Visit to a butcher's wholesaler with twelve shops; two other chains want the same. They vacuum-pack cut meat and cheese by hand and lose time waiting for the pump. They need a free-standing double chamber vacuum packaging machine: two stations, one being loaded while the other works. We expect to sell 600 a year.

**Work**
- Bags up to 350 mm wide in 90 µm film; small bags in two rows, sealed in one cycle.
- Products up to 200 × 200 mm and 90 mm thick.
- Down to 2 kPa absolute, and at least one finished cycle a minute.
- 200 cycles a day, 250 days a year, for ten years.

**Place**
- It stands in a gap 1150 mm wide between benches, under a wall shelf 1250 mm above the floor. Nothing may touch either, in use or at rest.
- Work surface 750 to 850 mm high.
- It must roll through an 800 mm doorway on a tiled floor, and weigh less than 200 kg.
- Rooms are damp, 10 to 30 °C, with salt and meat juice about. Staff wipe machines down daily.
- One 230 V, 50 Hz, 16 A socket. There is no compressed air.

**Handling**
- One person opens and closes it with one hand, with no more than 60 N.
- It must not fall shut when let go.
- Neither pump nor sealing heat may run while the chamber is open.

The maker is a medium-sized machine builder with sheet metal, welding, machining, press and coating shops. Its suppliers cover castings, forgings, plastics, rubber, extrusions, springs, electronics and standard machine parts.

# The design

**What the vacuum and the room ask**

The chamber must hold a 200 × 200 × 90 mm product between two sealing bars long enough for a 350 mm bag. That leads to a lid of 516 × 546 mm. Inside its gasket the atmosphere presses on 490 × 520 mm: 0.101 N/mm² × 254,800 mm² = 26 kN, on lid and table alike. Ten years of use make 500,000 such loads, so fatigue governs the welds.

The chamber holds about 35 litres. A 20 m³/h pump (5.6 l/s) needs 35/5.6 × ln(101/2) = 25 s to reach 2 kPa. That leaves 35 s of the minute for sealing, cooling, venting and moving the lid.

**One lid for two stations**

Two rear-hinged lids are the obvious layout. A lid 546 mm deep on a 795 mm table, opened to 60°, reaches 795 + 546 × sin 60° = 1268 mm and hits the shelf. Two lids also need four heaters and a changeover valve, although only one chamber is pumped at a time.

A single lid on rails would need a separate lift to clear the product. I carry it on a parallelogram instead: four arms of 265 mm on two shafts 226 mm apart. The lid stays level, moves 468 mm sideways and rises 141 mm on the way. Its top peaks at 1093 mm.

The two closed positions overlap at the middle of the table, so one suction slot serves both without a valve. The lid's inner groove wall stands 243 mm from its centre, the lid stops 234.2 mm from the table's centre, and the slot's collar is 6.5 mm to each side. That leaves 2.3 mm, and 1.8 mm once the vacuum has drawn the lid 1 mm lower. The collar stands 12 mm high to keep brine out.

**A lid that hovers**

The lid with heaters is estimated at 22 kg, with the arms' share about 24 kg. A counterweight on an 80 mm crank would need 24 × 265/80 = 80 kg, which breaks the mass limit. Two tension springs do it instead, each hooked to an 80 mm crank opposite the arms. With 5 mm wire, 39 mm mean diameter and 30 coils, the rate is 81,500 × 5⁴/(8 × 39³ × 30) = 3.6 N/mm.

At 335 N each, the lid balances with its arms at 47°, on either side. Closing stretches the springs to about 420 N, and some 40 N of hand force is needed at the gasket. Let go there, the lid rises; from higher up it sinks toward 47°. Eye bolts set the tension.

**Carrying 26 kN in thin sheet**

A flat 3 mm top across 510 mm would see 0.287 × 0.101 × 510²/3² = 840 MPa. A flat top at 80 MPa would be nearly 10 mm thick and weigh about 21 kg by itself. So the lid is a folded 3 mm shell with sloping roof panels, two arched ribs, four side ribs and a 5 mm rim frame behind the gasket.

The table is 5 mm plate. Six ribs, 60 mm deep, leave clear bays of 135 mm at most: 0.5 × 0.101 × 135²/5² = 37 MPa. Both weldments are stainless steel 304.

**Sealing without compressed air**

The chamber's own vacuum supplies the force. Each heater hangs under a flat air bag. While the pump runs, the bag is evacuated too; then a valve opens it to the atmosphere. Its effective face is about 319 × 33 mm, so it presses with 0.1 × 319 × 33 = 1.05 kN. The heater travels 7.7 mm to the silicone strip, out of a 10 mm stroke, and springs retract it.

Two bars, 390 mm apart at each station, take two rows of bags. Their strips are 400 mm long. The closed lid stands 11 mm short of the bars' middles, so the ribbons heat over 424 mm and cover the strip at both stations. Each ribbon lies on mica over an aluminium bar, into which the seam cools. Two in series take up to 36 V × 32 A = 1.15 kW in pulses, after the pump has stopped.

**Interlock and cabinet**

A cam on one shaft holds a switch's plunger 3.4 mm down while the lid is up, and lets it rise on a steep flank at each station once the gasket lies on the table. Lifting the lid thus forces the contact apart, which happens at 2 mm; a cam that pressed the contact shut would leave the parting to a spring, and a sticking contact would stay closed. That switch feeds the relay coils for pump and heat directly, so the controller cannot override an open lid. A separate timer also stops the heat after 11 s.

A single contactor that welds would keep the pump running. A second one therefore sits in series with it, with a relay of its own. It is 18 mm wide and stands on the rail where the pump's two terminals would be, so the pump's cable ends on it.

A welded frame of 40 × 40 × 4 mm steel angle carries 1 mm stainless skins. The vents in the skins are louvres that open downward.

**Processes at 600 a year**

- Lid, table, skirts, arms and brackets are laser-cut, and folded where needed. The lid's blank is a cross; four pressed corner strips close it, with butt welds 20 mm from the corners, ground flush.
- The front skin is pressed in one stroke, which forms its band and the panel's seat.
- Table and heater bars are extruded, because their grooves and flanges run the full length.
- Shafts, pins, unions and bushes are turned. The panel bezel is moulded, and drawn square to its sloping face.
- Frame members are sawn, drilled in jigs where they need holes, welded and powder coated.

Pump, castors, bearings, air bags, ribbons, gasket, valves, liquid trap, transformers and switchgear are bought.

**Order of assembly**

Frame, castors, floor and skins come first. Pump and wired gear plate are lowered in from above. The table arrives with shafts, cranks, cam and manifold fitted, and is bolted down. Then come the bars, rear arms, lid and front arms. The springs are hooked on slack and tightened. Panel, leads and hoses follow, and the rear cover closes the cabinet. Each bearing housing can shift 3 mm on its screws, so the lid is levelled on shims at both stations before the nuts are tightened.

**Check against the brief**

- Bag width 350 mm: met; 400 mm strips. Two rows: met.
- Product 200 × 200 × 90 mm: met. The gasket passes about 110 mm above the table at the inner edge of a centred product, and the ribs leave about 115 mm with the lid shut. A product 300 mm wide would have only about 80 mm under the gasket.
- 2 kPa and one cycle a minute: 25 s of pumping, 8 s of heating, 3 s of cooling and about 5 s for venting and the swing make 41 s; to be tested.
- 90 µm film: to be tested. From cold bars at 10 °C and on low mains, the estimate is 7.6 s of the 8 s available. The transformer is rated at 1200 VA for only 4 s, so its maker must confirm the longer pulse, or a larger one is needed.
- Ten years' duty: to be tested. Peak stresses are estimated at 80 MPa in the lid and 90 MPa at the table ribs' unwelded edges, with little in hand. The welds' fatigue limit, and the life of pump motor and contactors over 500,000 starts, have to be worked out.
- Gap 1150 mm: met while packing; about 1050 mm over the mains cord's bend and a castor pedal turned outward. The service hatch on the left swings out 220 mm, so the machine must be rolled out to open it. Shelf 1250 mm: met; 1093 mm at mid-swing.
- Work surface: met, 795 mm. Doorway 800 mm: met; about 710 mm over the hose loop behind the lid and a castor pedal turned forward. Tiled floor: met; even if an uneven floor leaves 175 kg on two diagonal castors, that is about 88 kg each, and they carry 100 kg.
- Under 200 kg: estimated at 160 to 175 kg; to be weighed.
- Closing force 60 N: about 40 N by calculation, up to 50 N with a damper; to be tested. Not falling shut: missed. Let go at mid-swing, the lid sinks well past 47° before it settles, and only friction keeps it off the table. If one spring breaks, the other cannot carry the lid. Both must therefore become compression springs of the same rate, pulled through drawbars, which still carry with a broken wire; their coils and the longer room they need have to be worked out. A damper on one shaft must calm the swing, with no more than 10 N at the lid, half of what closing leaves of the 60 N; its kind and its fixing have to be worked out.
- 16 A socket: met; 1.55 kW is 6.7 A, behind a 10 A breaker. No compressed air: met.
- No pump or heat with the chamber open: met while the contactors are sound. Lifting the lid forces the switch's contact apart, and either of two contactors in series stops the pump. If one welds, though, nobody notices until the other fails too. Both, and the contactor for the heat, need mirror contacts that the controller checks before each start.
- Damp room, wiped daily: met for wiping. The floor's air slots are open, and pump and mains parts share the cabinet, so it must not be hosed. Salt air and 30 °C: not shown. The fan draws room air past the switchgear, so the board's coating and the cabinet's temperature are still to be settled.

Two further weak spots remain. Heat is set by time and voltage with no temperature sensor, so staff must shorten the time as the bars warm, or bags and tape burn. A sensor on each heater bar must let the controller do that. The gap of about 2 mm at the collar also depends on careful setting of the shafts. Their housings can shift further than that, so a gauge between collar and groove wall must set it.

The model that follows still has the hooked tension springs, and no damper, mirror contacts or heater sensors. No machine may be released until all are put right.

design.py (build123d, millimetres) builds the pieces and their assembly, and ends with product, the parts list, where each made piece names the folder of its shop programs. Its other words: bodies: what moves as one, the first standing still; joins: how the copies of a body hold; joints: a tree, each at 0 in the pose drawn; stops: copies that meet at the end of a range; loops: pins that close a linkage; followers: pushed along until they touch; springs: their two ends; order: each copy with the way it comes from, and how far; show: about six seconds of the product at work; yearly: how many are made in a year; spec: the ratings, loads, sizes and flows of such a product; drives: what moves each axis; tools: tool points with their payload; harnesses: wires and cables with their ends, holds and runs, cut to length. Part 1 of 6:

FILE: design.py
"""Double chamber vacuum packaging machine: one balanced lid swings between two stations with 400 mm sealing bars."""

import math

from build123d import *


# ---------------------------------------------------------------- cabinet
CABINET_W, CABINET_FRONT = 950, -270
SKIN_Z, SKIN_H, SKIN_R = 115, 535, 12
SKIN, SKIN_RETURN, SKIN_LIP, SKIN_TOP_LIP, SEAM, WINDOW_R = 1, 40, 10, 20, 0.5, 6
BAND, BAND_W, BAND_DEPTH = (853, 472), 30, 2
BAND_R = (28, 14)
LOUVRES = dict(size=(80, 12, 5), pitch=22, rows=8)
RIGHT_LOUVRES, LEFT_LOUVRES = ((-130, 190), (-10, 190)), ((-150, 190), (-150, 390))
REAR_LOUVRES = [(x, SKIN_H / 2) for x in (-320, -200, 200, 320)]
ANGLE, ANGLE_T = 40, 4
FRAME_X, FRAME_Y = CABINET_W / 2 - SKIN, -CABINET_FRONT - SKIN - BAND_DEPTH
SIDE_SKIN_YS, COVER_W = (CABINET_FRONT + SKIN_RETURN + SEAM, FRAME_Y + SKIN), CABINET_W - 2 * (SKIN_RETURN + SEAM)
CASTOR_H, PAD, PAD_R = 130, (110, 100, 8), 6
FRAME_Z0, FRAME_Z1 = CASTOR_H + PAD[2], SKIN_Z + SKIN_H - SKIN
LONG_RAIL, SIDE_RAIL = CABINET_W - 2 * SKIN_R, 2 * (FRAME_Y - ANGLE)
RAIL_GAUGE = 23  # line of the holes in a rail's upright leg
STUD_ZS = (FRAME_Z0 + RAIL_GAUGE, FRAME_Z1 - RAIL_GAUGE)
FRONT_STUD_XS, SIDE_STUD_YS, STUD_HOLE_D = (-345, -115, 115, 345), (-195, 60, 195), 8.5
COVER_SCREW_XS, COVER_HOLE_D = (-405, -140, 140, 405), 6
TOP_SCREW_XS, TOP_SCREW_Y = (-453, 0, 453), -256
NECK_X, NECK_Y, NECK_H = 462, 248, 25
BOND_SCREW = (404, 8)
CROSS_XS, CROSS = (-313, -113, 113, 313), (40, 20, 3)
FLOOR, FLOOR_R, FLOOR_Z0 = (850, 500, 2), 8, FRAME_Z0 + ANGLE_T
FLOOR_Z = FLOOR_Z0 + FLOOR[2]
FLOOR_SCREW_XS, FLOOR_SCREW_Y = (-280, 0, 280), 238
FLOOR_GRILLE_AT, FLOOR_SLOT, FLOOR_SLOT_PITCH, FLOOR_SLOTS = (30, -20), (80, 6), 16, 14
HATCH_Y, HATCH_Z, HATCH_OPENING, HATCH_LAP, HATCH_T = -80, 355, (200, 340), 10, 2
HATCH_W, HATCH_H = (size + 2 * HATCH_LAP for size in HATCH_OPENING)
HINGE_L, HINGE_D, HINGE_LEAF, LOCK_OFFSET, LOCK_D, LOCK_FLATS, LOCK_SQUARE, LOCK_DEPTH = 200, 8, 24, 76, 16, 14, 6, 12.1
STIFFENER_L, STIFFENER_LEG, STIFFENER_T = 424, 20, 2
HINGE_AT = (-CABINET_W / 2 - HATCH_T - HINGE_D / 2, HATCH_Y + HATCH_W / 2 + 1, HATCH_Z)
LOCK_AT = (-CABINET_W / 2 - HATCH_T, HATCH_Y - LOCK_OFFSET, HATCH_Z)
MAIN_SWITCH_AT, CORD_GLAND_AT = (CABINET_W / 2, 160, 560), (CABINET_W / 2, 160, 290)
FAN_Y, FAN_Z, FAN_W, FAN_T, FAN_FLANGE_T, FAN_BORE, FAN_HUB_D, FAN_HOLES = -70, 510, 120, 38, 4, 115, 54, (105, 105)
GUARD_WIRE, GUARD_RINGS, GUARD_EYE_D = 1.6, range(18, FAN_BORE, 16), 8
FAN_LOUVRES = dict(size=(90, 14, 9), pitch=17, rows=6)  # the fan blows out under hoods that shed water
BRACKET_Z, BRACKET_END_Y, BRACKET_R = FRAME_Z1 - 2 * ANGLE_T, 255, 4  # welded under the top rails
CABLE_BAR, CABLE_BAR_X = (20, 180, ANGLE_T), 45
SWITCH_BRACKET, SWITCH_HOLE_D = (40, 130), 12.5
SWITCH_BUSH_L, SWITCH_NUT_H, SWITCH_SETTING, SWITCH_TRAVEL = 16, 3, 3, 4  # two nuts set its height by 3 either way; its contact is forced open at 2 of its travel
LINE_BRACKET, LINE_BRACKET_T, LINE_HOLE_D = (54, 70), 2, 16
HOSE_LINE_AT, LEAD_LINE_AT = (0, 200), (24, 215)  # the leads rise behind the sweep of the crank pins
LINE_Z = FRAME_Z1 - ANGLE_T - LINE_BRACKET_T
LACING_W, LACING_T, LACING_Y, LACING_TABS, LACING_SCREW_Y = 24, 2, -122, (72, 32), -144
LACING_SLOT, LACING_PITCH, LACING_ROWS, LACING_H = (7, 3), (10, 40), 11, BRACKET_Z - FLOOR_Z
PLUG_AT, PLUG_D, PLUG_SHROUD_L, PLUG_COLLAR_D, PLUG_GRIP_L, PLUG_L = (-430, 365), 36.8, 18, 39, 46, 72
PLUG_PIN, PLUG_PIN_PITCH, PLUG_PIN_ROOT, PLUG_FLATS, PLUG_KEY_W, PLUG_CONTACT = (4.8, 19), 19, 10, 32, 3.5, (4, 1, 16)  # CEE 7/4

# ---------------------------------------------------------------- castors
CASTOR_X, CASTOR_Y, CASTOR_TRAIL = 394, 215, 38
WHEEL_D, WHEEL_W, HUB_D, TREAD_R = 95, 32, 70, 12
HUB_RIB = (3, 12)  # keys the cast tyre to the hub
CASTOR_PLATE, CASTOR_HOLES = (64, 92, 3), (45, 74)
FORK_W, FORK_T, CROWN_Z = 44, 3, 122
PEDAL_PIVOT, PEDAL_W, PEDAL_TRAVEL = (64, 105), FORK_W - 2 * FORK_T - 0.4, 10
CASTORS = {"front left": (-1, -1, 195), "front right": (1, -1, 12), "rear left": (-1, 1, 180), "rear right": (1, 1, 0)}

# ---------------------------------------------------------------- table
TABLE_W, TABLE_D, TABLE_Z, TABLE_H, TABLE_R, TABLE_EDGE_R = 990, 560, 795, 133, 16, 4
PLATE_T, SKIRT_T = 5, 3
UNDER_Z, SKIRT_Z = TABLE_Z - PLATE_T, TABLE_Z - TABLE_H
SKIRT_IN = TABLE_D / 2 - SKIRT_T
RIB_XS, RIB_H = (-300, -182, -42, 42, 182, 300), 60  # 55 MPa at the welds and 90 at the ribs' free edges under full vacuum
BEARER_X, BEARER_FOOT, BEARER_L, BEARER_T, BEARER_R, SLING_HOLE_D, SLING_HOLE_Z = 416, 37, 480, 4, 5, 70, 60
BEARER_STEP, BEARER_STEP_R = 31, 5  # above the neck strips the web runs on to both skirts
TABLE_BOLT_X, TABLE_BOLT_Y, TABLE_EARTH_AT = 443, 150, (BEARER_X, -200, 750)
PORT_SLOT, PORT_BOSS, PORT_FUNNEL, PORT_THREAD_L = (36, 10), (56, 36), (44, 8), 18
PORT_COLLAR, PORT_COLLAR_WALL, PORT_COLLAR_R = (13, 38, 12), 1.5, 3  # 1/2 x 1 1/2 inch tube, which the lid's groove strip passes at both stations
HOSE_GLAND_Z, LEAD_GLAND_X, LEAD_GLAND_Z = 690, 22, 718
BAR_X, BAR_Y, BAR_L, BAR_W, BAR_H = 245, 195, 400, 22, 22
BAR_WEB, BAR_LEDGE, BAR_LEDGE_T = (9, 15), 22, 2
BAR_SCREW_X, BAR_SCREW_Z, BAR_THIRD_SCREW_X = 111, 6, -126
STRIP_W, STRIP_H = 16, 11
STRIP_FOOT, STRIP_SQUEEZE = (17, 4), 0.4  # the strip is that much wider than its groove
BAR_PIN_X, BAR_PIN_HOLE_D = 60, 6.5
LUG, LUG_X, LUG_BEVEL = (40, 12, 9), 118, 4
ROD_D, ROD_REACH, LINK_T, LINK_GAP = 5, 19, 2, 0.5
LINK_EYE_D, LINK_HOLE_D, LINK_TAIL, DIE_R = 10, 5.7, 8, 0.4
ROD_WASHER = (5.7, 9, LINK_GAP)
LINK_L, ROD_SWING = 18, 100  # the pivot lies outboard of the rod, which opens away from strip and heater
ROD_BRACKET_T, ROD_BRACKET_Z, ROD_BRACKET_EYE_R, ROD_BRACKET_R = 4, 8, 5, 2
BRACKET_SCREWS, BRACKET_THREAD_L = ((-6, 12), (6, 12)), 10  # in the ends of the bar's web
ROD_STOP, ROD_STOP_REACH = (1.8, 3, 8), 6.5  # a spring pin that the link's tail meets
TABLE_BAR_L, ROD_Z = BAR_L - 2 * ROD_BRACKET_T, BAR_WEB[1] + ROD_D / 2
ROD_PIVOT = Vector(-ROD_REACH - LINK_L, ROD_Z)
ROD_STOP_AT = ROD_PIVOT - Vector(ROD_STOP_REACH, (ROD_D + ROD_STOP[1]) / 2).rotate(Axis.Z, ROD_SWING)

# ---------------------------------------------------------------- linkage
SHAFT_X, SHAFT_Z = 113, TABLE_Z - 82
SHAFT_D, SHAFT_END_D = 25, 20
ARM_L, ARM_W, ARM_T, ARM_ANGLE = 265, 42, 12, 47
ARM_Y = TABLE_D / 2 + 9
SHAFT_L, SHAFT_THREAD_L, RELIEF = 2 * (ARM_Y + ARM_T) - 1, 14, (2, 0.3)  # the relief's width and depth
CLAMP_H, CLAMP_GAP, CLAMP_EDGE = 22, 0.5, 6
CLAMP_THREAD_L, CHAMFER = 15, 0.5
CAP_D, CAP_H, CAP_SEAT, CAP_RIM, CAP_RECESS_D, CAP_DOME_R = 38, 7, 4, 1.5, 13, 30
FLANGE_BOLTS, FLANGE_T, FLANGE_HOLE_D, FLANGE_SET_SCREW_Z = 99, 13, 16, 31  # UCFL205
FLANGE_FLOAT = 3  # each housing shifts that far on its M10 screws, to level the lid
EYE_BEARING = (10, 30, 9)  # 6200
EYE_SEAT_D, EYE_SHOULDER_D = EYE_BEARING[1] - 0.02, 25  # N7
ARM_KEY, CRANK_KEY = (6, 6, 3.5, 2.8), (8, 7, 4, 3.3)  # DIN 6885: width, height, depth in shaft, in hub
ARM_KEYWAY = (ARM_KEY[0] + 0.06, *ARM_KEY[1:])
CRANK_R, CRANK_W, CRANK_TIP_W, CRANK_BLENDS, CRANK_Y, CRANK_EYE_D = 80, 50, 26, (20, 12), 172, 10.2
CRANK_PIN_D, CRANK_PIN_FLATS, CRANK_PIN_HEX_L, CRANK_PIN_SHANK, CRANK_PIN_THREAD_L = 15, 17, 8, 26, 17
SPRING_Y, SPRING_D, SPRING_WIRE, SPRING_COILS, SPRING_FREE = 148, 44, 5, 30, 246  # wound open, without initial tension: the lid hovers on 335 N and shuts with 40 N
SHEAVE, SHEAVE_PLAY, SHEAVE_END_PLAY, SPRING_GROOVE_D, SPRING_GROOVE_W = (12, 21, 11), 0.06, 0.3, 16, 6
E_CLIP, E_CLIP_PLAY, E_CLIP_LAND = (9, 18.5, 1.1), 0.05, 3  # DIN 6799
JOURNAL_START = CRANK_Y - SPRING_Y - (SHEAVE[2] + SHEAVE_END_PLAY) / 2
JOURNAL_END = JOURNAL_START + SHEAVE[2] + SHEAVE_END_PLAY
ANCHOR, ANCHOR_WALL, ANCHOR_R, ANCHOR_Z, EYE_BOLT_L = (50, 40, 150), 4, 8, 330, 165  # the eye bolt runs out until its spring is slack
CAM_Y, CAM_R, CAM_EDGE_R, ROLLER_D = -200, 49.4, 1, 10
SWITCH_PRESS, CAM_DROP, CAM_SLOPE = 3.4, 2, 35  # pressed with the lid up, and let out with it shut; the contact closes once the lip lies on the table
CAM_FIXTURE_HOLES = ((26, -8), (26, 8))

# ---------------------------------------------------------------- lid
LID_W, LID_D, LID_R = 516, 546, 14
LID_T = 3  # with ribs and rim 80 MPa and 0.5 of sag under full vacuum
LID_PROFILE = ((0, 83), (77, 132), (163, 153))  # inset and height of eave, crease and crown
LID_BEND_R = 9
LID_SEAM = 20  # from each corner to the butt welds of its strip, which are ground flush
LID_PIN_Z = 38
LID_PIN_D, LID_PIN_FOOT_T = 36, 6  # the foot spreads the arm's pull over the wall
LID_PIN_THREAD_L, LID_PIN_HOLE_D, LID_PIN_SHOULDER, SPIGOT_PLAY = 13, 12, (14, 4), 0.1
GASKET_W, GASKET_PROUD = 10, 9
GASKET_HEEL, GASKET_LIP_T, GASKET_ROOT, GASKET_TIP = 4, 1.5, (3, 2.5), (0.8, 1)  # the lip folds flat under the body with a light push
GASKET_SQUEEZE = GASKET_PROUD - GASKET_HEEL
GROOVE_H, GROOVE_T, GASKET_BARB, GASKET_BARB_ZS = 12, 2, (0.6, 2.5), (2.5, 7.5)
WALL_X, WALL_Y = LID_W / 2 - LID_T, LID_D / 2 - LID_T
RIM_W, RIM_T, RIM_R = (18, 25), 5, 12
RIM_TOP = GROOVE_H + RIM_T
LID_RIB_X, SIDE_RIB_Y, LID_RIB_T, RIB_LAND, RIB_FLARE = 65, 65, 4, 3, 14
LID_RIB_ARCH, SIDE_RIB_ARCH = (100, 120, 30), (170, 102, 60)  # place, height and radius of the knee
RIB_WIRE_INSET, RIB_WIRE_ZS, SIDE_RIB_WIRE_Z, RIB_WIRE_HOLE_D = 10, (56, 34), 40, 8
CARRIER, CARRIER_T, CARRIER_Z = (470, 56, 20), 2, 64
CARRIER_BOLT_X, CARRIER_BOLT_Y, CARRIER_LUG = 227, 15, (40, 50, 6)
BLADDER, BLADDER_WALL, BLADDER_SEAM = (366, 50, 5), 1.5, 15
BACKING, BACKING_R = (400, 40, 4), 4
HEATER, MICA_T, MICA_R = (450, 16, 23), 0.5, 1  # over its end blocks and the mica
BLOCK_T, BLOCK_W, BLOCK_TOP, BLOCK_SCREW_Y, BLOCK_THREAD_L = 8, 40, 26, 14, 10
INSULATOR_T, INSULATOR_R, BLOCK_BUSH, BLOCK_BUSH_FLANGE = 2, 1, (4.2, 6, 7.5), (10, 1.5)  # part the live blocks from the bar
SOCKET_D, SOCKET_L, SOCKET_Z, PINCH_THREAD_L, BUSH_HOLE_D = 4.2, 14, 7.5, 9, 6.2  # for a lead's ferrule, its screw and the bushes
HEATER_L, HEATER_FLANGE_T, HEATER_ROOT_R, HEATER_SCREW_X = HEATER[0] - 2 * (BLOCK_T + INSULATOR_T), 8, 1, 185
BLOCK_SCREW_Z = HEATER[2] - HEATER_FLANGE_T / 2
RIBBON_W, RIBBON_T, CLOTH_T, CLOTH_LAP, RIBBON_SCREW_Z, RIBBON_CLAMP = 10, 0.09, 0.2, 13, 21, (10, 14, 2)
LEAF_T, LEAF_R, LEAF_KNEE_Z, LEAF_LEAN, LEAF_GAP, LEAF_PRELOAD = 0.5, 1, 14, 20, 2, 4  # lean and preload in degrees
BACKING_Z = CARRIER_Z - CARRIER_T - BLADDER[2]
HEATER_Z = BACKING_Z - BACKING[2] - HEATER[2]
HEATER_GAP = GASKET_PROUD - GASKET_SQUEEZE + HEATER_Z - RIBBON_T - CLOTH_T - BAR_WEB[1] - STRIP_H
HEATER_STROKE, GUIDE_X, GUIDE_D, GUIDE_HEAD, GUIDE_SLOT = 10, 190, 8, (15, 4), (2, 2)  # the heater lands on its strip before its stroke ends
GUIDE_HOLE_D, GUIDE_STEP_D, GUIDE_THREAD_L, THREAD_LEAD = 8.4, 10, 10, 0.7
NIPPLE_FLANGE, NIPPLE_L, NIPPLE_PORT_L, NIPPLE_SQUEEZE = (18, 1.5), 11, 6, 0.3
RETURN_D, RETURN_WIRE, RETURN_COILS, RETURN_FITTED, RETURN_FREE = 13, 1.2, 5, 22, 28
UNION_D, UNION_BORE, UNION_HOLE_D, UNION_OUT, UNION_IN = 20, 6, 17, 33, 8
FEED_X, FEED_Z, FEED_BUSH_L, FEED_SEAL_T, FEED_SEAL_FREE, FEED_COLLAR_T = 25, 56, 36, 2, 2.5, 3
FEED_D, FEED_FOOT_L, FEED_BORE, FEED_FLATS, FEED_THREAD_L, M6_RELIEF_D = 18, 10, 6.2, 17, 24, 4.4
FEED_HOLE_D, FEED_SPIGOT_D, FEED_TIP_D, FEED_STUD_IN, FEED_STUD_OUT = 10.2, 10, 14, 11, 20
BOOT_D, BOOT_WALL, BOOT_LAP, BOOT_SOCKET, BOOT_SLOT_W = 20, 2, 4, (5.4, 7), 9
GRIP_Z, GRIP_T, GRIP_R, GRIP_REACH, GRIP_PAD, GRIP_NECK, GRIP_NOTCH = 13, 3, 3, 43, 22, 20, (16, 42)  # the lid leads' bracket

# ---------------------------------------------------------------- control panel
PANEL_X, PANEL_Z = 178, 442
BEZEL, BEZEL_R, BEZEL_T, BEZEL_SEAT_GAP = (378, 178), 14, 3, 3
BEZEL_SCREW_PITCH = (118.5, 157)
WELL, WELL_R, WELL_LIP_R, FACE, FACE_DEPTH, FACE_TILT = (336, 134), 3, 2, (319, 120), 16, 8
PANEL_WINDOW, FACE_T, BOARD_DEPTH, OVERLAY_T, MEMBRANE_T = (346, 142), 2.5, 10, 0.5, 0.2
BEZEL_GASKET_T, BEZEL_GASKET_FREE = 1.4, 2
GAUGE_AT, GAUGE_D, GAUGE_ZERO, GAUGE_SWEEP = (-112, -2), 58, -40, 260
GAUGE_CIRCLE, GAUGE_FLANGE_D, GAUGE_DEPTH, GAUGE_PORT_Z, DIAL_Z, GLASS_Z = 72, 82, 22, -36, 4.5, 8
BEZEL_PARTING, BEZEL_RELIEF = 0.5, 30
WELL_WALL, BEZEL_BLEND, BEZEL_HOLE_D, POST_D, POST_FLOOR, PILOT_FLOOR_R = 2, 1, 6, 6.6, 1.5, 0.7
KEYS = {"stop key": -45.5, "vacuum key": -18, "seal key": 2.5, "up key": 23, "down key": 43.5, "heat key": 94}
KEY_Y, KEY_W = -21, 16
DISPLAY_AT, DISPLAY = (12.5, 18.5), (26, 22)
LAMPS = [(-5, -0.5 + 10 * k) for k in range(4)] + [(75.5 + 19 * k, 20.5) for k in range(3)]
BOARD, BOARD_X, BOARD_HOLE_PITCH = (205, 100, 1.6), 38, (97, 88)
BOARD_SOCKETS = {"supply": ("J1", -32, -41), "contactors": ("J2", -42, 42), "seal valve": ("J3", -23, 42), "vent valve": ("J4", -8, 42),
                 "lid switch": ("J5", 52, 42), "taps": ("J6", 112, -41)}  # on its back
TAP_PINS = {"N4": 3, "TAP_LOW": 7, "TAP_MID": 1, "TAP_HIGH": 5}  # every second way is left out for creepage

# ---------------------------------------------------------------- vacuum and electrics
G18, G14, G12, G34 = (9.73, 0.907), (13.16, 1.337), (20.96, 1.814), (26.44, 1.814)  # ISO 228
PORT_DEPTH = {G18: 8.5, G14: 12.5, G12: 14.5, G34: 16.5}  # ISO 1179
BONDED_SEAL, BONDED_SEAL_T = {G14: (13.7, 20.6), G12: (21.5, 28.6), G34: (27, 35)}, 2
MANIFOLD, MANIFOLD_Z, TRAP_Z, PIPE_ENGAGE = (60, 60, 90), 587, 562, 14
DOWN_PIPE_L = UNDER_Z - PORT_BOSS[1] - MANIFOLD_Z - MANIFOLD[2] / 2 + 2 * PIPE_ENGAGE
TRAP_X, TRAP_PORTS, TRAP_HEAD, TRAP_BOWL, TRAP_THREAD = -152, 100, (96, 56), (86, 110, 4), (2, 14)  # the thread's pitch and length
TRAP_SEAL_T, TRAP_SEAL_FREE, TRAP_SEAT_D, TRAP_CAGE, FLOAT_D, TRAP_SCREW_L = 2, 2.4, 16, (35, 46, 2), 30, 14
FLOAT_Z = -TRAP_HEAD[1] / 2 - TRAP_CAGE[1] + TRAP_CAGE[2] + FLOAT_D / 2
FLOAT_RISE = -TRAP_HEAD[1] / 2 - math.sqrt(FLOAT_D**2 - TRAP_SEAT_D**2) / 2 - FLOAT_Z
CROSS_PIPE_L = -TRAP_X - (TRAP_PORTS + MANIFOLD[0]) / 2 + 2 * PIPE_ENGAGE
HANGER, HANGER_T, HANGER_R, HANGER_BOLT_Y, HANGER_SLOT = (45, 80, 190), 3, 4, 25, (11, 6.6)  # foot, width, height
HANGER_X, HANGER_Z = RIB_XS[1] + PLATE_T / 2, TRAP_Z + TRAP_HEAD[1] / 2
HANGER_SCREW_X, HANGER_BOLT_Z = TRAP_X - HANGER_X, UNDER_Z - RIB_H / 2 - HANGER_Z
VENT_VALVE = dict(port=G12, depth=13, length=66, width=40, orifice=10, stroke=4)
SEAL_VALVE = dict(port=G14, depth=11, length=52, width=32, orifice=4, stroke=3)
VALVE_SEAT_Z, VALVE_TOP_Z, COIL_H, PLUNGER_D, PLUNGER_L, NIPPLE_HEX, NIPPLE_THREAD_L = 8, 20, 48, 14, 36, 8, 12
PUMP_X, PUMP_Y, PUMP_FEET, MOUNT_H, MOUNT_STUD_L, PUMP_FOOT_T = -213, -50, (200, 264), 20, 20, 8
LACING_BOLT_Y = PUMP_Y - PUMP_FEET[1] / 2  # a spare hole of the cross member
PUMP_AXIS_Y, PUMP_AXIS_Z, PUMP_INLET_X, PUMP_INLET_Z = 50, 90, -120, 205
PUMP_OUTLET_AT, EXHAUST_HOSE_L, GROMMET_HOLE = (-25, -79, 112), 140, 32
EXHAUST_AT = (PUMP_X + PUMP_OUTLET_AT[0], PUMP_Y + PUMP_OUTLET_AT[1])
HOSE_D, HOSE_BORE, HOSE_BEND, BARB_HEX, BARB_L, BARB_RIDGE = 26, 19, 80, 10, 32, (0.6, 8)
GEAR_PLATE, GEAR_X, GEAR_SPACER_TUBE, GEAR_SPACER_H = (270, 420, 10), 285, (12, 2), 11
GEAR_Z = FLOOR_Z + GEAR_SPACER_H + GEAR_PLATE[2]
GEAR_BOLTS = (246, 300)
SEAL_TRANSFORMER = dict(centre=(42, -125), core=(133, 60, 111), feet=(108, 96), poles=7)
CONTROL_TRANSFORMER = dict(centre=(-72, -125), core=(78, 34, 65), feet=(60, 62), poles=6)
STRIP_PITCH = 12  # of a transformer's terminals
EARTH_TAB, EARTH_TAB_X, EARTH_TAB_Z = (6.3, 8, 0.8), -16, 8  # DIN 46244, on a transformer's rear bracket
BREAKER = dict(width=36, length=80, shoulder=44, height=66, poles=2)
FUSE_HOLDER = dict(width=18, length=78, shoulder=40, height=58, poles=2)
CONTACTOR = dict(width=45, length=76, shoulder=58, height=80, poles=5)
SECOND_CONTACTOR = dict(width=18, length=80, shoulder=44, height=66, poles=4)  # in series with the pump's; poles 3 and 4 are its coil
TERMINAL = dict(width=8, length=48, shoulder=34, height=40, poles=1)
FAN_TERMINAL = dict(TERMINAL, width=6)
CUT_OUT = dict(width=15, length=48, shoulder=34, height=62, poles=2)
FAN_TERMINAL_XS, BREAKER_X, FUSE_X, CONTACTOR_XS, CUT_OUT_X = (107, 113), 86, 59, (27.5, -17.5), -89.5
SECOND_CONTACTOR_X, EARTH_TERMINAL_XS, END_STOP_XS = -49, (-62, -70, -78), (-101, 120)
DIN_Y, DIN_L, DUCT_YS, DUCT = 75, 250, (-15, 165), (220, 25, 40)
GEAR_SCREW_PITCH, DUCT_SLOT_PITCH = 200, 12.5
EARTH_AT, TIE_MOUNT_H, RAIL_TIE_Z = (60, FLOOR_SCREW_Y), 5, FRAME_Z1 - 28
RAIL_TIE_XS, SIDE_RAIL_TIE_Y, CROWN_TIE_Y = (105, 245, 385), 165, 60
SIDE_TIES = {"lead1": (70, 550), "lead3": (-70, 335), "cord1": (200, 370), "cord2": (200, 495), "feed1": (112, 525), "feed2": (80, 400), "feed3": (55, 265),
             "fan2": (125, 430), "fan3": (125, 300)}  # y and z on the right skin, for upright runs
LEVEL_TIES = {"lead2": (15, 435), "fan1": (25, FAN_Z)}
FRONT_TIES = {"supply1": (150, 315), "supply2": (190, 265), "taps": (300, 325), "switch": (200, 560)}  # x and z on the front skin
LID_TIES = {"upper": (-150, RIB_WIRE_ZS[0]), "lower": (-190, RIB_WIRE_ZS[1]), "loop": (36, 31)}  # x and z on the lid's rear wall

# ---------------------------------------------------------------- where the linkage stands
LID_X = ARM_L * math.cos(math.radians(ARM_ANGLE))
LID_Z = SHAFT_Z + ARM_L * math.sin(math.radians(ARM_ANGLE)) - LID_PIN_Z
SHUT_ANGLE = math.degrees(math.asin((TABLE_Z + GASKET_PROUD - GASKET_SQUEEZE + LID_PIN_Z - SHAFT_Z) / ARM_L))
SHUT_RIGHT, SHUT_LEFT = SHUT_ANGLE - ARM_ANGLE, 180 - SHUT_ANGLE - ARM_ANGLE
SEAM_L = BAR_L + 2 * math.ceil(BAR_X - ARM_L * math.cos(math.radians(SHUT_ANGLE)) + 1)  # a ribbon heats the whole strip at both stations
ARM_WAY = Vector(1, 0, 0).rotate(Axis.Y, -ARM_ANGLE)
SPRING_LINE = Vector(0, 0, SHAFT_Z - ANCHOR_Z) - ARM_WAY * CRANK_R
SPRING_FITTED = round(SPRING_LINE.length + (SPRING_GROOVE_D + SPRING_WIRE) / 2, 1)

# ---------------------------------------------------------------- standard parts
M3, M4, M5, M6, M8, M10, M10_FINE = (3, 0.5), (4, 0.7), (5, 0.8), (6, 1), (8, 1.25), (10, 1.5), (10, 1)  # ISO 261
CLEARANCE = {M3: 3.2, M4: 4.5, M5: 5.5, M6: 6.6, M8: 9, M10: 11, M10_FINE: 10.5}  # ISO 273
LARGE_GLAND_HOLE_D, LEAD_GLAND_HOLE_D = 16.2, 12.2  # EN 62444, M16 and M12
DEVICE_HOLE_D, DEVICE_KEYWAY = 22.5, (3.2, 13)  # IEC 60947-5-1, 22 mm devices: the keyway's width and its reach from the centre
CLINCH_HOLE_D, TAPPING_PILOT_D, TAPPING_HOLE_D = 6.4, 2.3, 3.2  # for M5 clinch nuts and 2.9 tapping screws
HEXAGON = {4: (7, 2.8, 3.2), 5: (8, 3.5, 4.7), 6: (10, 4, 5.2), 8: (13, 5.3, 6.8), 10: (16, 6.4, 8.4), 12: (18, 7.5, 10.8), 16: (24, 10, 14.8)}  # flats, head, nut
PAN_HEAD = {2.9: (5.5, 2.4), 3: (5.6, 2.4), 4: (8, 3.1), 5: (9.5, 3.7), 6: (12, 4.6), 10: (20, 7.5)}
COUNTERSUNK_HEAD, HEAD_SINK = {5: 11.2}, 0.15  # ISO 10642
WASHER = {5: (5.3, 10, 1), 6: (6.4, 12, 1.6), 8: (8.4, 16, 1.6), 10: (10.5, 20, 2)}
THICK_WASHER, CONE_WASHER, PIVOT_SHOULDER, STUD_FLANGE_T = (10.5, 25, 4), (5.3, 11, 1.2), 2.5, 0.8

RIGHT, LEFT, REAR, FRONT, UP, DOWN = (1, 0, 0), (-1, 0, 0), (0, 1, 0), (0, -1, 0), (0, 0, 1), (0, 0, -1)
ON_BASE = (Align.CENTER, Align.CENTER, Align.MIN)
CUT = Mode.SUBTRACT
BOTH = (-1, 1)
QUADRANTS = [(x, y) for x in BOTH for y in BOTH]


# ================================================================ features
def at(origin, up=UP, right=None):
    """A place whose z points along up and whose x points along right."""
    return Location(Plane(origin, x_dir=right or (REAR if tuple(up) in (RIGHT, LEFT) else RIGHT), z_dir=up))


def corners(width, depth):
    return [(x * width / 2, y * depth / 2) for x in BOTH for y in BOTH]


def block(xs, ys, zs, mode=Mode.ADD):
    """A box between two values on each axis."""
    with Locations((min(xs), min(ys), min(zs))):
        Box(*(abs(b - a) for a, b in (xs, ys, zs)), align=Align.MIN, mode=mode)


def boss(diameter, length, starts=((0, 0, 0),), way=UP, mode=Mode.ADD):
    """Cylinders from each start along way."""
    with Locations(*(at(start, way) for start in starts)):
        Cylinder(diameter / 2, length, align=ON_BASE, mode=mode)


def drill(diameter, depth, starts=((0, 0, 0),), way=UP):
    boss(diameter, depth, starts, way, CUT)


def tap(diameter, pitch, depth, starts, way):
    """Blind threads, drilled three pitches deeper."""
    drill(diameter, depth, starts, way)
    drill(round(diameter - pitch, 1), depth + 3 * pitch, starts, way)


def blind_hole(diameter, depth, start, way, angle=140):
    """A hole that ends in the drill's point."""
    drill(diameter, depth, [start], way)
    with Locations(at(start, way) * Pos(0, 0, depth)):
        Cone(diameter / 2, 0, diameter / 2 / math.tan(math.radians(angle / 2)), align=ON_BASE, mode=CUT)


def hexagon(flats, z0, z1):
    """A hexagon about z with chamfered corners."""
    with BuildSketch(Plane.XY.offset(z0)) as outline:
        RegularPolygon(flats / 2, 6, major_radius=False)
    edge = 0.06 * flats
    with BuildPart() as prism:
        extrude(outline.sketch, z1 - z0)
        turn([(0, z0), (flats / 2, z0), (0.58 * flats, z0 + edge), (0.58 * flats, z1 - edge), (flats / 2, z1), (0, z1)], mode=Mode.INTERSECT)
    add(prism.part)


def profile(points, plane=Plane.XY):
    """A closed outline; a third number rounds that corner."""
    with BuildSketch(plane) as outline:
        flat = [p[:2] for p in points]
        clockwise = sum((b[0] - a[0]) * (b[1] + a[1]) for a, b in zip(flat, flat[1:] + flat[:1])) > 0
        Polygon(*(flat[::-1] if clockwise else flat), align=None)
        for x, y, radius in (p for p in points if len(p) == 3):
            fillet(outline.vertices().sort_by_distance((x, y, 0))[0], radius)
    return outline.sketch


def symmetric(half):
    """Half an outline, continued by its mirror image."""
    return half + [(-p[0], *p[1:]) for p in half[::-1]]


def rounded(width, height, radius, plane=Plane.XY, centre=(0, 0)):
    with BuildSketch(plane) as outline:
        with Locations(centre):
            RectangleRounded(width, height, radius)
    return outline.sketch


def turn(points, mode=Mode.ADD):
    """A body of revolution about z through (radius, z) points."""
    revolve(profile(points, Plane.XZ), Axis.Z, mode=mode)


def beside(points, distance):
    """The polyline that runs at a distance to the left of points."""
    points = [Vector(p) for p in points]
    normals = [(b - a).normalized().rotate(Axis.Z, 90) for a, b in zip(points, points[1:])]
    return [tuple(p + (a + b) * (distance / (1 + a.dot(b))))[:2] for p, a, b in zip(points, normals[:1] + normals, normals + normals[-1:])]


def folded(points, thickness, radius, plane=Plane.XY):
    """The section of a sheet with one face through points, the outside of its first bend. A third number gives a bend its own inner radius."""
    line = [p[:2] for p in points]
    lefts = [(Vector(b) - a).cross(Vector(c) - b).Z > 0 for a, b, c in zip(line, line[1:], line[2:])]
    radii = [p[2] if len(p) == 3 else radius for p in points[1:-1]]

    def face(run, outside):
        return [run[0], *((*p, r + thickness * (left == outside)) for p, r, left in zip(run[1:-1], radii, lefts)), run[-1]]

    return profile(face(line, lefts[0]) + face(beside(line, thickness if lefts[0] else -thickness), not lefts[0])[::-1], plane)


def ring(bore, outside, height):
    with BuildPart() as part:
        boss(outside, height)
        drill(bore, height)
    return part.part


# ================================================================ fasteners
def make_hex_bolt(d, length):
    with BuildPart() as part:
        hexagon(HEXAGON[d][0], 0, HEXAGON[d][1])
        boss(d, length, way=DOWN)
    return part.part


def make_nut(d, height=None):
    with BuildPart() as part:
        hexagon(HEXAGON[d][0], 0, height or HEXAGON[d][2])
        Hole(d / 2)
    return part.part


def make_lock_nut(d, overall):
    flats, _, height = HEXAGON[d]
    with BuildPart() as part:
        hexagon(flats, 0, height)
        turn([(0, height), (flats / 2 - 0.5, height), (0.4 * flats, overall), (0, overall)])
        Hole(d / 2)
    return part.part


def make_cap_screw(d, length):
    with BuildPart() as part:
        boss(1.5 * d + 1, d)
        chamfer(part.edges().sort_by(Axis.Z)[-1], d / 12)
        boss(d, length, way=DOWN)
        with BuildSketch(Plane.XY.offset(d)):
            RegularPolygon((d - 1) / 2, 6, major_radius=False)
        extrude(amount=-0.55 * d, mode=CUT)
    return part.part


def make_pan_screw(d, length):
    head, height = PAN_HEAD[d]
    with BuildPart() as part:
        turn([(0, -length), (d / 2, -length), (d / 2, 0), (head / 2, 0), (head / 2, height, 0.6 * height), (0, height)])
        for plane in (Plane.XZ, Plane.YZ):
            extrude(profile([(-d / 2, height), (0, 0.3 * height), (d / 2, height)], plane), d / 10, both=True, mode=CUT)
    return part.part


def make_countersunk_screw(d, length):
    head = COUNTERSUNK_HEAD[d] / 2
    with BuildPart() as part:
        turn([(0, -length), (d / 2, -length), (d / 2, d / 2 - head), (head, 0), (0, 0)])
        with BuildSketch():
            RegularPolygon(0.3 * d, 6, major_radius=False)
        extrude(amount=-0.4 * d, mode=CUT)
    return part.part


def make_pin_screw():
    with BuildPart() as part:  # ISO 7380-2 M6 x 10
        turn([(0, -10), (3, -10), (3, 0), (6.8, 0), (6.8, 1.2, 0.5), (5, 1.2), (4, 3.3, 2), (0, 3.3)])
        with BuildSketch(Plane.XY.offset(3.3)):
            RegularPolygon(2, 6, major_radius=False)
        extrude(amount=-2.1, mode=CUT)
    return part.part


def make_set_screw(d, length):
    with BuildPart() as part:
        boss(d, length, way=DOWN)
        chamfer(part.edges().sort_by(Axis.Z)[0], d / 10)
        with BuildSketch():
            RegularPolygon(d / 4, 6, major_radius=False)
        extrude(amount=-0.4 * length, mode=CUT)
    return part.part


def make_pivot_screw():
    with BuildPart() as part:  # DIN 923 M4 x 2.5
        turn([(0, -PIVOT_SHOULDER - 6), (2, -PIVOT_SHOULDER - 6), (2, -PIVOT_SHOULDER), (2.75, -PIVOT_SHOULDER), (2.75, 0), (4.25, 0), (4.25, 2.4, 0.8), (0, 2.4)])
        block((-5, 5), (-0.5, 0.5), (1.2, 2.4), CUT)
    return part.part


def make_weld_stud():
    with BuildPart() as part:  # ISO 13918 PT M6 x 12
        boss(7.5, STUD_FLANGE_T)
        boss(6, STUD_FLANGE_T + 12)
    return part.part


def make_e_clip():
    groove, outside, thickness = E_CLIP
    with BuildPart() as part:
        add(ring(*E_CLIP))
        block((0, outside), (-0.4 * groove, 0.4 * groove), (0, thickness), CUT)
    return part.part


def make_clinch_nut():
    with BuildPart() as part:
        turn([(2.5, -0.9), (3.2, -0.9), (3.2, 0), (4.35, 0), (4.35, 2), (2.5, 2)])
    return part.part


def make_grommet(bore, hole, sheet, lip):
    with BuildPart() as part:
        rim = hole / 2 + lip
        turn([(bore / 2, -lip), (rim, -lip, lip / 2), (rim, 0), (hole / 2, 0), (hole / 2, sheet), (rim, sheet), (rim, sheet + lip, lip / 2), (bore / 2, sheet + lip)])
    return part.part


def make_gland(d, cable):
    flats = d + 3
    with BuildPart() as part:
        turn([(0, -12), (d / 2, -12), (d / 2, 12), (flats / 2 - 0.5, 12), (flats / 2 - 0.5, 18, 3), (0, 18)])
        hexagon(flats, 0, 3.5)
        hexagon(flats, 5, 12)
        Hole(cable / 2)
    return part.part


# ================================================================ frame
def angle_bar(length):
    """An equal angle along x, its legs toward +y and +z."""
    with BuildPart() as part:
        section = profile([(0, 0), (ANGLE, 0), (ANGLE, ANGLE_T), (ANGLE_T, ANGLE_T), (ANGLE_T, ANGLE), (0, ANGLE)], Plane.YZ)
        extrude(section, length / 2, both=True)
    return part.part


def make_bottom_rail():
    with BuildPart() as part:
        add(angle_bar(LONG_RAIL))
        drill(STUD_HOLE_D, ANGLE_T, [(x, 0, RAIL_GAUGE) for x in FRONT_STUD_XS], REAR)
        drill(M5[0], ANGLE_T, [(x, 0, RAIL_GAUGE) for x in COVER_SCREW_XS], REAR)
        drill(M5[0], ANGLE_T, [(x, FRAME_Y - FLOOR_SCREW_Y) for x in FLOOR_SCREW_XS])
        drill(CLEARANCE[M6], ANGLE_T, [(-EARTH_AT[0], FRAME_Y - EARTH_AT[1])])  # for the earth stud, in the rear rail
    return part.part


def make_top_rail():
    with BuildPart() as part:
        add(angle_bar(LONG_RAIL))
        drill(M5[0], ANGLE_T, [(x, 0, RAIL_GAUGE) for x in COVER_SCREW_XS], REAR)
        drill(M5[0], ANGLE_T, [(x, FRAME_Y + TOP_SCREW_Y) for x in TOP_SCREW_XS])
    return part.part


def make_side_rail():
    with BuildPart() as part:
        add(angle_bar(SIDE_RAIL))
        drill(STUD_HOLE_D, ANGLE_T, [(y, 0, RAIL_GAUGE) for y in {s * y for y in SIDE_STUD_YS for s in BOTH}], REAR)
        drill(CLEARANCE[M8], ANGLE_T, [(s * TABLE_BOLT_Y, FRAME_X - TABLE_BOLT_X) for s in BOTH])
    return part.part


def make_corner_post():
    with BuildPart() as part:
        add(angle_bar(FRAME_Z1 - FRAME_Z0 - 2 * ANGLE_T))
    return part.part


def make_cross_member():
    width, height, wall = CROSS
    with BuildPart() as part:
        block((-SIDE_RAIL / 2, SIDE_RAIL / 2), (-width / 2, width / 2), (0, height))
        block((-SIDE_RAIL / 2, SIDE_RAIL / 2), (wall - width / 2, width / 2 - wall), (wall, height), CUT)
        drill(CLEARANCE[M8], wall, [(PUMP_Y + s * PUMP_FEET[1] / 2, 0) for s in BOTH])
        drill(CLEARANCE[M10], wall, [(SPRING_Y, 0)])
    return part.part


def make_castor_pad():
    with BuildPart() as part:
        extrude(rounded(*PAD[:2], PAD_R), PAD[2])
        drill(M8[0], PAD[2], corners(*CASTOR_HOLES))
    return part.part


def make_long_neck_strip():
    with BuildPart() as part:
        block((-NECK_X, NECK_X), (0, ANGLE_T), (0, NECK_H))
        drill(M4[0], ANGLE_T, [(BOND_SCREW[0], 0, BOND_SCREW[1])], REAR)
    return part.part


def make_side_neck_strip():
    with BuildPart() as part:
        Box(ANGLE_T, 2 * (NECK_Y - ANGLE_T), NECK_H, align=ON_BASE)
    return part.part


def make_switch_bracket():
    with BuildPart() as part:
        extrude(rounded(*SWITCH_BRACKET, BRACKET_R, centre=(0, SWITCH_BRACKET[1] / 2 - BRACKET_END_Y - CAM_Y)), ANGLE_T)
        drill(SWITCH_HOLE_D, ANGLE_T)
        drill(M5[0], ANGLE_T, [(0, LACING_SCREW_Y - CAM_Y)])
    return part.part


def make_line_bracket():  # keeps the lid's hose and leads off the rear rail's edge
    with BuildPart() as part:
        extrude(rounded(*LINE_BRACKET, BRACKET_R, centre=(LEAD_LINE_AT[0] / 2, BRACKET_END_Y - LINE_BRACKET[1] / 2)), LINE_BRACKET_T)
        drill(LINE_HOLE_D, LINE_BRACKET_T, [HOSE_LINE_AT, LEAD_LINE_AT])
    return part.part


def make_lacing_strip():  # stands behind the control panel and takes the ties of its leads and hose
    foot, head = LACING_TABS
    with BuildPart() as part:
        extrude(folded([(-foot, 0), (0, 0), (0, LACING_H), (-head, LACING_H)], LACING_T, LACING_T, Plane.YZ), LACING_W / 2, both=True)
        with BuildSketch(Plane.XZ):
            with Locations((0, LACING_H / 2)), GridLocations(*LACING_PITCH, 2, LACING_ROWS):
                SlotOverall(*LACING_SLOT, rotation=90)
        extrude(amount=LACING_T, mode=CUT)
        drill(CLEARANCE[M8], LACING_T, [(0, LACING_BOLT_Y - LACING_Y)])
        drill(CLEARANCE[M5], LACING_T, [(0, LACING_SCREW_Y - LACING_Y, LACING_H)], DOWN)
    return part.part


def make_cable_bar():  # leads the valves' cables past the cam
    with BuildPart() as part:
        Box(*CABLE_BAR, align=ON_BASE)
    return part.part


def make_floor_plate():
    with BuildPart() as part:
        extrude(rounded(*FLOOR[:2], FLOOR_R), FLOOR[2])
        drill(CLEARANCE[M5], FLOOR[2], [(x, s * FLOOR_SCREW_Y) for x in FLOOR_SCREW_XS for s in BOTH])
        drill(CLEARANCE[M8], FLOOR[2], [(SHAFT_X, LACING_BOLT_Y), *((PUMP_X + x, PUMP_Y + y) for x, y in corners(*PUMP_FEET))])
        drill(CLEARANCE[M10], FLOOR[2], [(s * SHAFT_X, SPRING_Y) for s in BOTH])
        drill(GROMMET_HOLE, FLOOR[2], [EXHAUST_AT])
        drill(CLEARANCE[M6], FLOOR[2], [EARTH_AT, *((GEAR_X + x, y) for x, y in corners(*GEAR_BOLTS))])
        with BuildSketch():  # air inlet in front of the motor's fan
            with Locations(FLOOR_GRILLE_AT), GridLocations(0, FLOOR_SLOT_PITCH, 1, FLOOR_SLOTS):
                SlotOverall(*FLOOR_SLOT)
        extrude(amount=FLOOR[2], mode=CUT)
    return part.part


# ================================================================ skins
# Each skin is drawn as seen from outside: outer face at y = 0, inside toward +y, lower edge at z = 0.
def skin_lips(x0, x1, top=SKIN_LIP):
    """The inward folds along a skin's lower and upper edge."""
    plane = Plane.YZ.offset(x0)
    extrude(folded([(0, SKIN_LIP), (0, 0), (SKIN_LIP, 0)], SKIN, SKIN, plane), x1 - x0)
    extrude(folded([(0, SKIN_H - SKIN_LIP), (0, SKIN_H), (top, SKIN_H)], SKIN, SKIN, plane), x1 - x0)


def skin_wall(points):
    extrude(folded(points, SKIN, SKIN_R - SKIN, Plane.XY.offset(2 * SKIN)), SKIN_H - 4 * SKIN)


def louvres(fields, size, pitch, rows):
    """Columns of hoods that open downward, about each (x, z)."""
    length, width, height = size
    with BuildPart(mode=Mode.PRIVATE) as hood:
        extrude(profile([(-length / 2, 0), (height - length / 2, -height), (length / 2 - height, -height), (length / 2, 0)]), width / 2, both=True)
        extrude(profile([(0, -width / 2), (-height, -width / 2), (0, width / 2)], Plane.YZ), length / 2, both=True, mode=Mode.INTERSECT)
    for y, mode in ((0, Mode.ADD), (SKIN, CUT)):
        with Locations(*((x, y, z + (k - (rows - 1) / 2) * pitch) for x, z in fields for k in range(rows))):
            add(hood.part, mode=mode)


def front_pressing(y):
    """The band and the bezel's seat, pressed inward from the face at y with walls at 45 degrees."""
    plane, grow = Plane.XZ.offset(-y), y * math.tan(math.radians(22.5))
    middle, wider = (0, SKIN_H / 2), BAND_DEPTH + 2 * grow
    with BuildPart() as part:
        extrude(rounded(*(s + wider for s in BAND), BAND_R[0] + wider / 2, plane, middle), -BAND_DEPTH, taper=45)
        island = rounded(*(s - 2 * BAND_W + BAND_DEPTH - 2 * grow for s in BAND), BAND_R[1] - grow, plane.offset(-BAND_DEPTH), middle)
        extrude(island, BAND_DEPTH, taper=45, mode=CUT)
        seat = rounded(*(s + 2 * BEZEL_SEAT_GAP + wider for s in BEZEL), BEZEL_R + BEZEL_SEAT_GAP + wider / 2, plane, (PANEL_X, PANEL_Z - SKIN_Z))
        extrude(seat, -BAND_DEPTH, taper=45)
    return part.part


def bezel_screws():
    return [tuple(place.position)[:2] for place in GridLocations(*BEZEL_SCREW_PITCH, 4, 2).local_locations]


def make_front_skin():
    half = CABINET_W / 2
    with BuildPart() as part:
        skin_wall([(-half, SKIN_RETURN), (-half, 0), (half, 0), (half, SKIN_RETURN)])
        skin_lips(SKIN_R + SKIN - half, half - SKIN_R - SKIN, SKIN_TOP_LIP)
        add(front_pressing(SKIN))
        add(front_pressing(0), mode=CUT)
        extrude(rounded(*PANEL_WINDOW, WINDOW_R, Plane.XZ, (PANEL_X, PANEL_Z - SKIN_Z)), -SKIN_LIP, mode=CUT)
        drill(CLINCH_HOLE_D, SKIN_LIP, [(PANEL_X + x, 0, PANEL_Z - SKIN_Z + z) for x, z in bezel_screws()], REAR)
        drill(CLEARANCE[M5], SKIN, [(x, TOP_SCREW_Y - CABINET_FRONT, SKIN_H) for x in TOP_SCREW_XS], DOWN)
    return part.part

def side_skin(side):
    """The sheet of the right (1) or left (-1) side, wrapped round the rear corner."""
    front, rear = SIDE_SKIN_YS
    skin_wall([(side * front, 0), (side * rear, 0), (side * rear, SKIN_RETURN)])
    skin_lips(*sorted((side * front, side * (rear - SKIN_R - SKIN))))


def make_right_skin():
    with BuildPart() as part:
        side_skin(1)
        louvres(RIGHT_LOUVRES, **LOUVRES)
        louvres([(FAN_Y, FAN_Z - SKIN_Z)], **FAN_LOUVRES)
        drill(DEVICE_HOLE_D, SKIN, [(MAIN_SWITCH_AT[1], 0, MAIN_SWITCH_AT[2] - SKIN_Z)], REAR)
        drill(LARGE_GLAND_HOLE_D, SKIN, [(CORD_GLAND_AT[1], 0, CORD_GLAND_AT[2] - SKIN_Z)], REAR)
        drill(CLEARANCE[M4], SKIN, [(FAN_Y + x, 0, FAN_Z - SKIN_Z + z) for x, z in corners(*FAN_HOLES)], REAR)  # 120 mm fan
        with BuildSketch(Plane.XZ):
            with Locations((MAIN_SWITCH_AT[1], MAIN_SWITCH_AT[2] - SKIN_Z)):
                Rectangle(*DEVICE_KEYWAY, align=(Align.CENTER, Align.MIN))
        extrude(amount=-SKIN, mode=CUT)
    return part.part


def make_left_skin():
    with BuildPart() as part:
        side_skin(-1)
        louvres(LEFT_LOUVRES, **LOUVRES)
        extrude(rounded(*HATCH_OPENING, WINDOW_R, Plane.XZ, (-HATCH_Y, HATCH_Z - SKIN_Z)), -SKIN, mode=CUT)
    return part.part


def make_rear_cover():
    with BuildPart() as part:
        extrude(folded([(SKIN_LIP, 0), (0, 0), (0, SKIN_H), (SKIN_LIP, SKIN_H)], SKIN, SKIN, Plane.YZ), COVER_W / 2, both=True)
        louvres(REAR_LOUVRES, **LOUVRES)
        drill(COVER_HOLE_D, SKIN, [(x, 0, z - SKIN_Z) for x in COVER_SCREW_XS for z in STUD_ZS], REAR)
    return part.part


def make_oil_hatch():
    with BuildPart() as part:
        extrude(rounded(HATCH_W, HATCH_H, HATCH_LAP), HATCH_T)
        with BuildSketch():  # two flats keep the lock from turning
            with Locations((-LOCK_OFFSET, 0)):
                Circle(LOCK_D / 2 + 0.15)
                Rectangle(LOCK_FLATS + 0.3, 2 * LOCK_D, mode=Mode.INTERSECT)
        extrude(amount=HATCH_T, mode=CUT)
    return part.part


def make_hinge_stiffener():
    with BuildPart() as part:
        extrude(folded([(0, STIFFENER_LEG), (0, 0), (STIFFENER_LEG, 0)], STIFFENER_T, STIFFENER_T, Plane.XZ), STIFFENER_L / 2, both=True)
    return part.part


def make_hinge_fixed_leaf():
    seat = HINGE_D / 2 + HATCH_T
    with BuildPart() as part:
        block((seat - 2, seat), (HINGE_D / 2 + 0.5, HINGE_LEAF), (-HINGE_L / 2, HINGE_L / 2))
        for z in (-HINGE_L / 2, HINGE_L / 4):
            boss(HINGE_D, HINGE_L / 4, [(0, 0, z)])
            block((0, seat), (2, 5), (z, z + HINGE_L / 4))
        boss(4, HINGE_L, [(0, 0, -HINGE_L / 2)])
    return part.part


def make_hinge_moving_leaf():
    knuckle = HINGE_L / 2 - 0.2
    with BuildPart() as part:
        block((2, HINGE_D / 2), (-HINGE_D / 2 - 0.5, -HINGE_LEAF), (-HINGE_L / 2, HINGE_L / 2))
        block((2, HINGE_D / 2), (0, -HINGE_LEAF), (-knuckle / 2, knuckle / 2))
        Cylinder(HINGE_D / 2, knuckle)
        Hole(2.05)
    return part.part


def make_lock_body():
    with BuildPart() as part:
        turn([(5, -12), (LOCK_D / 2, -12), (LOCK_D / 2, 0), (11, 0), (9.5, 4), (5, 4)])
        for side in BOTH:
            block((side * LOCK_FLATS / 2, side * LOCK_D), (-LOCK_D, LOCK_D), (-LOCK_DEPTH, 0), CUT)
    return part.part


def make_lock_barrel():
    with BuildPart() as part:
        boss(9.9, LOCK_DEPTH + 4, [(0, 0, -LOCK_DEPTH)])
        block((-3.5, 3.5), (-1, 1), (-2, 4), CUT)
        extrude(rounded(LOCK_SQUARE, LOCK_SQUARE, 0.5, Plane.XY.offset(-LOCK_DEPTH)), -1.8)
        drill(4, 10, [(0, 0, -LOCK_DEPTH - 2)])
    return part.part


def make_lock_tongue():
    grip = LOCK_DEPTH - HATCH_T - SKIN
    face = [(8, 0), (-17, 0), (-22, grip), (-32, grip)]
    with BuildPart() as part:
        extrude(profile(face + beside(face, 2)[::-1], Plane.XZ), 7, both=True)
        extrude(rounded(LOCK_SQUARE + 0.1, LOCK_SQUARE + 0.1, 0.5), -2, mode=CUT)
    return part.part


# ================================================================ castors
def make_castor_plate():
    with BuildPart() as part:
        extrude(rounded(*CASTOR_PLATE[:2], 8, Plane.XY.offset(CASTOR_H)), -CASTOR_PLATE[2])
        turn([(0, CASTOR_H), (30, CASTOR_H), (30, CROWN_Z, 3), (6, CROWN_Z), (6, CROWN_Z - 6.1), (12, CROWN_Z - 6.1), (10, CROWN_Z - 10), (0, CROWN_Z - 10)])
        drill(CLEARANCE[M8], CASTOR_H, corners(*CASTOR_HOLES))
    return part.part


def make_castor_fork():
    cheek = [(-24, 118), (24, 35, 6), (53, 35, 7), (41, 94, 8), (68, 97, 8), (80, 105, 4), (74, 113, 3), (32, 113), (28, 118)]
    with BuildPart() as part:
        extrude(profile(cheek, Plane.XZ), FORK_W / 2, both=True)
        with BuildSketch():
            SlotCenterPoint((50, 0), (100, 0), FORK_W)
        extrude(amount=CROWN_Z, mode=Mode.INTERSECT)
        turn([(0, CROWN_Z), (32, CROWN_Z, 2), (32, CROWN_Z - 6, 2), (0, CROWN_Z - 6)])
        with BuildSketch():
            SlotCenterPoint((50, 0), (100, 0), FORK_W - 2 * FORK_T)
        extrude(amount=CROWN_Z - 6, mode=CUT)
        for side in BOTH:  # stiffening beads and rivet heads
            cheek_face = Plane.XZ.offset(side * FORK_W / 2)
            extrude(profile([(6, 114), (6, 76), (14, 63), (18, 63), (18, 114)], cheek_face), side * 1.5, taper=45)
            boss(7, 1.5, [(x, side * FORK_W / 2, z) for x, z in (PEDAL_PIVOT, (41, 107))], (0, side, 0))
        boss(5, FORK_W, [(PEDAL_PIVOT[0], -FORK_W / 2, PEDAL_PIVOT[1])], REAR)
        drill(10.2, FORK_W, [(CASTOR_TRAIL, -FORK_W / 2, WHEEL_D / 2)], REAR)
        drill(12.1, 6, [(0, 0, CROWN_Z)], DOWN)
    return part.part


def make_wheel_hub():
    nave, side, rim = FORK_W / 2 - FORK_T - 0.2, WHEEL_W / 2, HUB_D / 2
    half = [(5.05, nave), (10, nave), (10, side), (19, side), (21, 5), (rim - 8, 5), (rim - 6, side), (rim, side), (rim, HUB_RIB[1] / 2), (rim + HUB_RIB[0], HUB_RIB[1] / 2)]
    with BuildPart() as part:
        turn(half + [(r, -z) for r, z in half[::-1]])
    return part.part
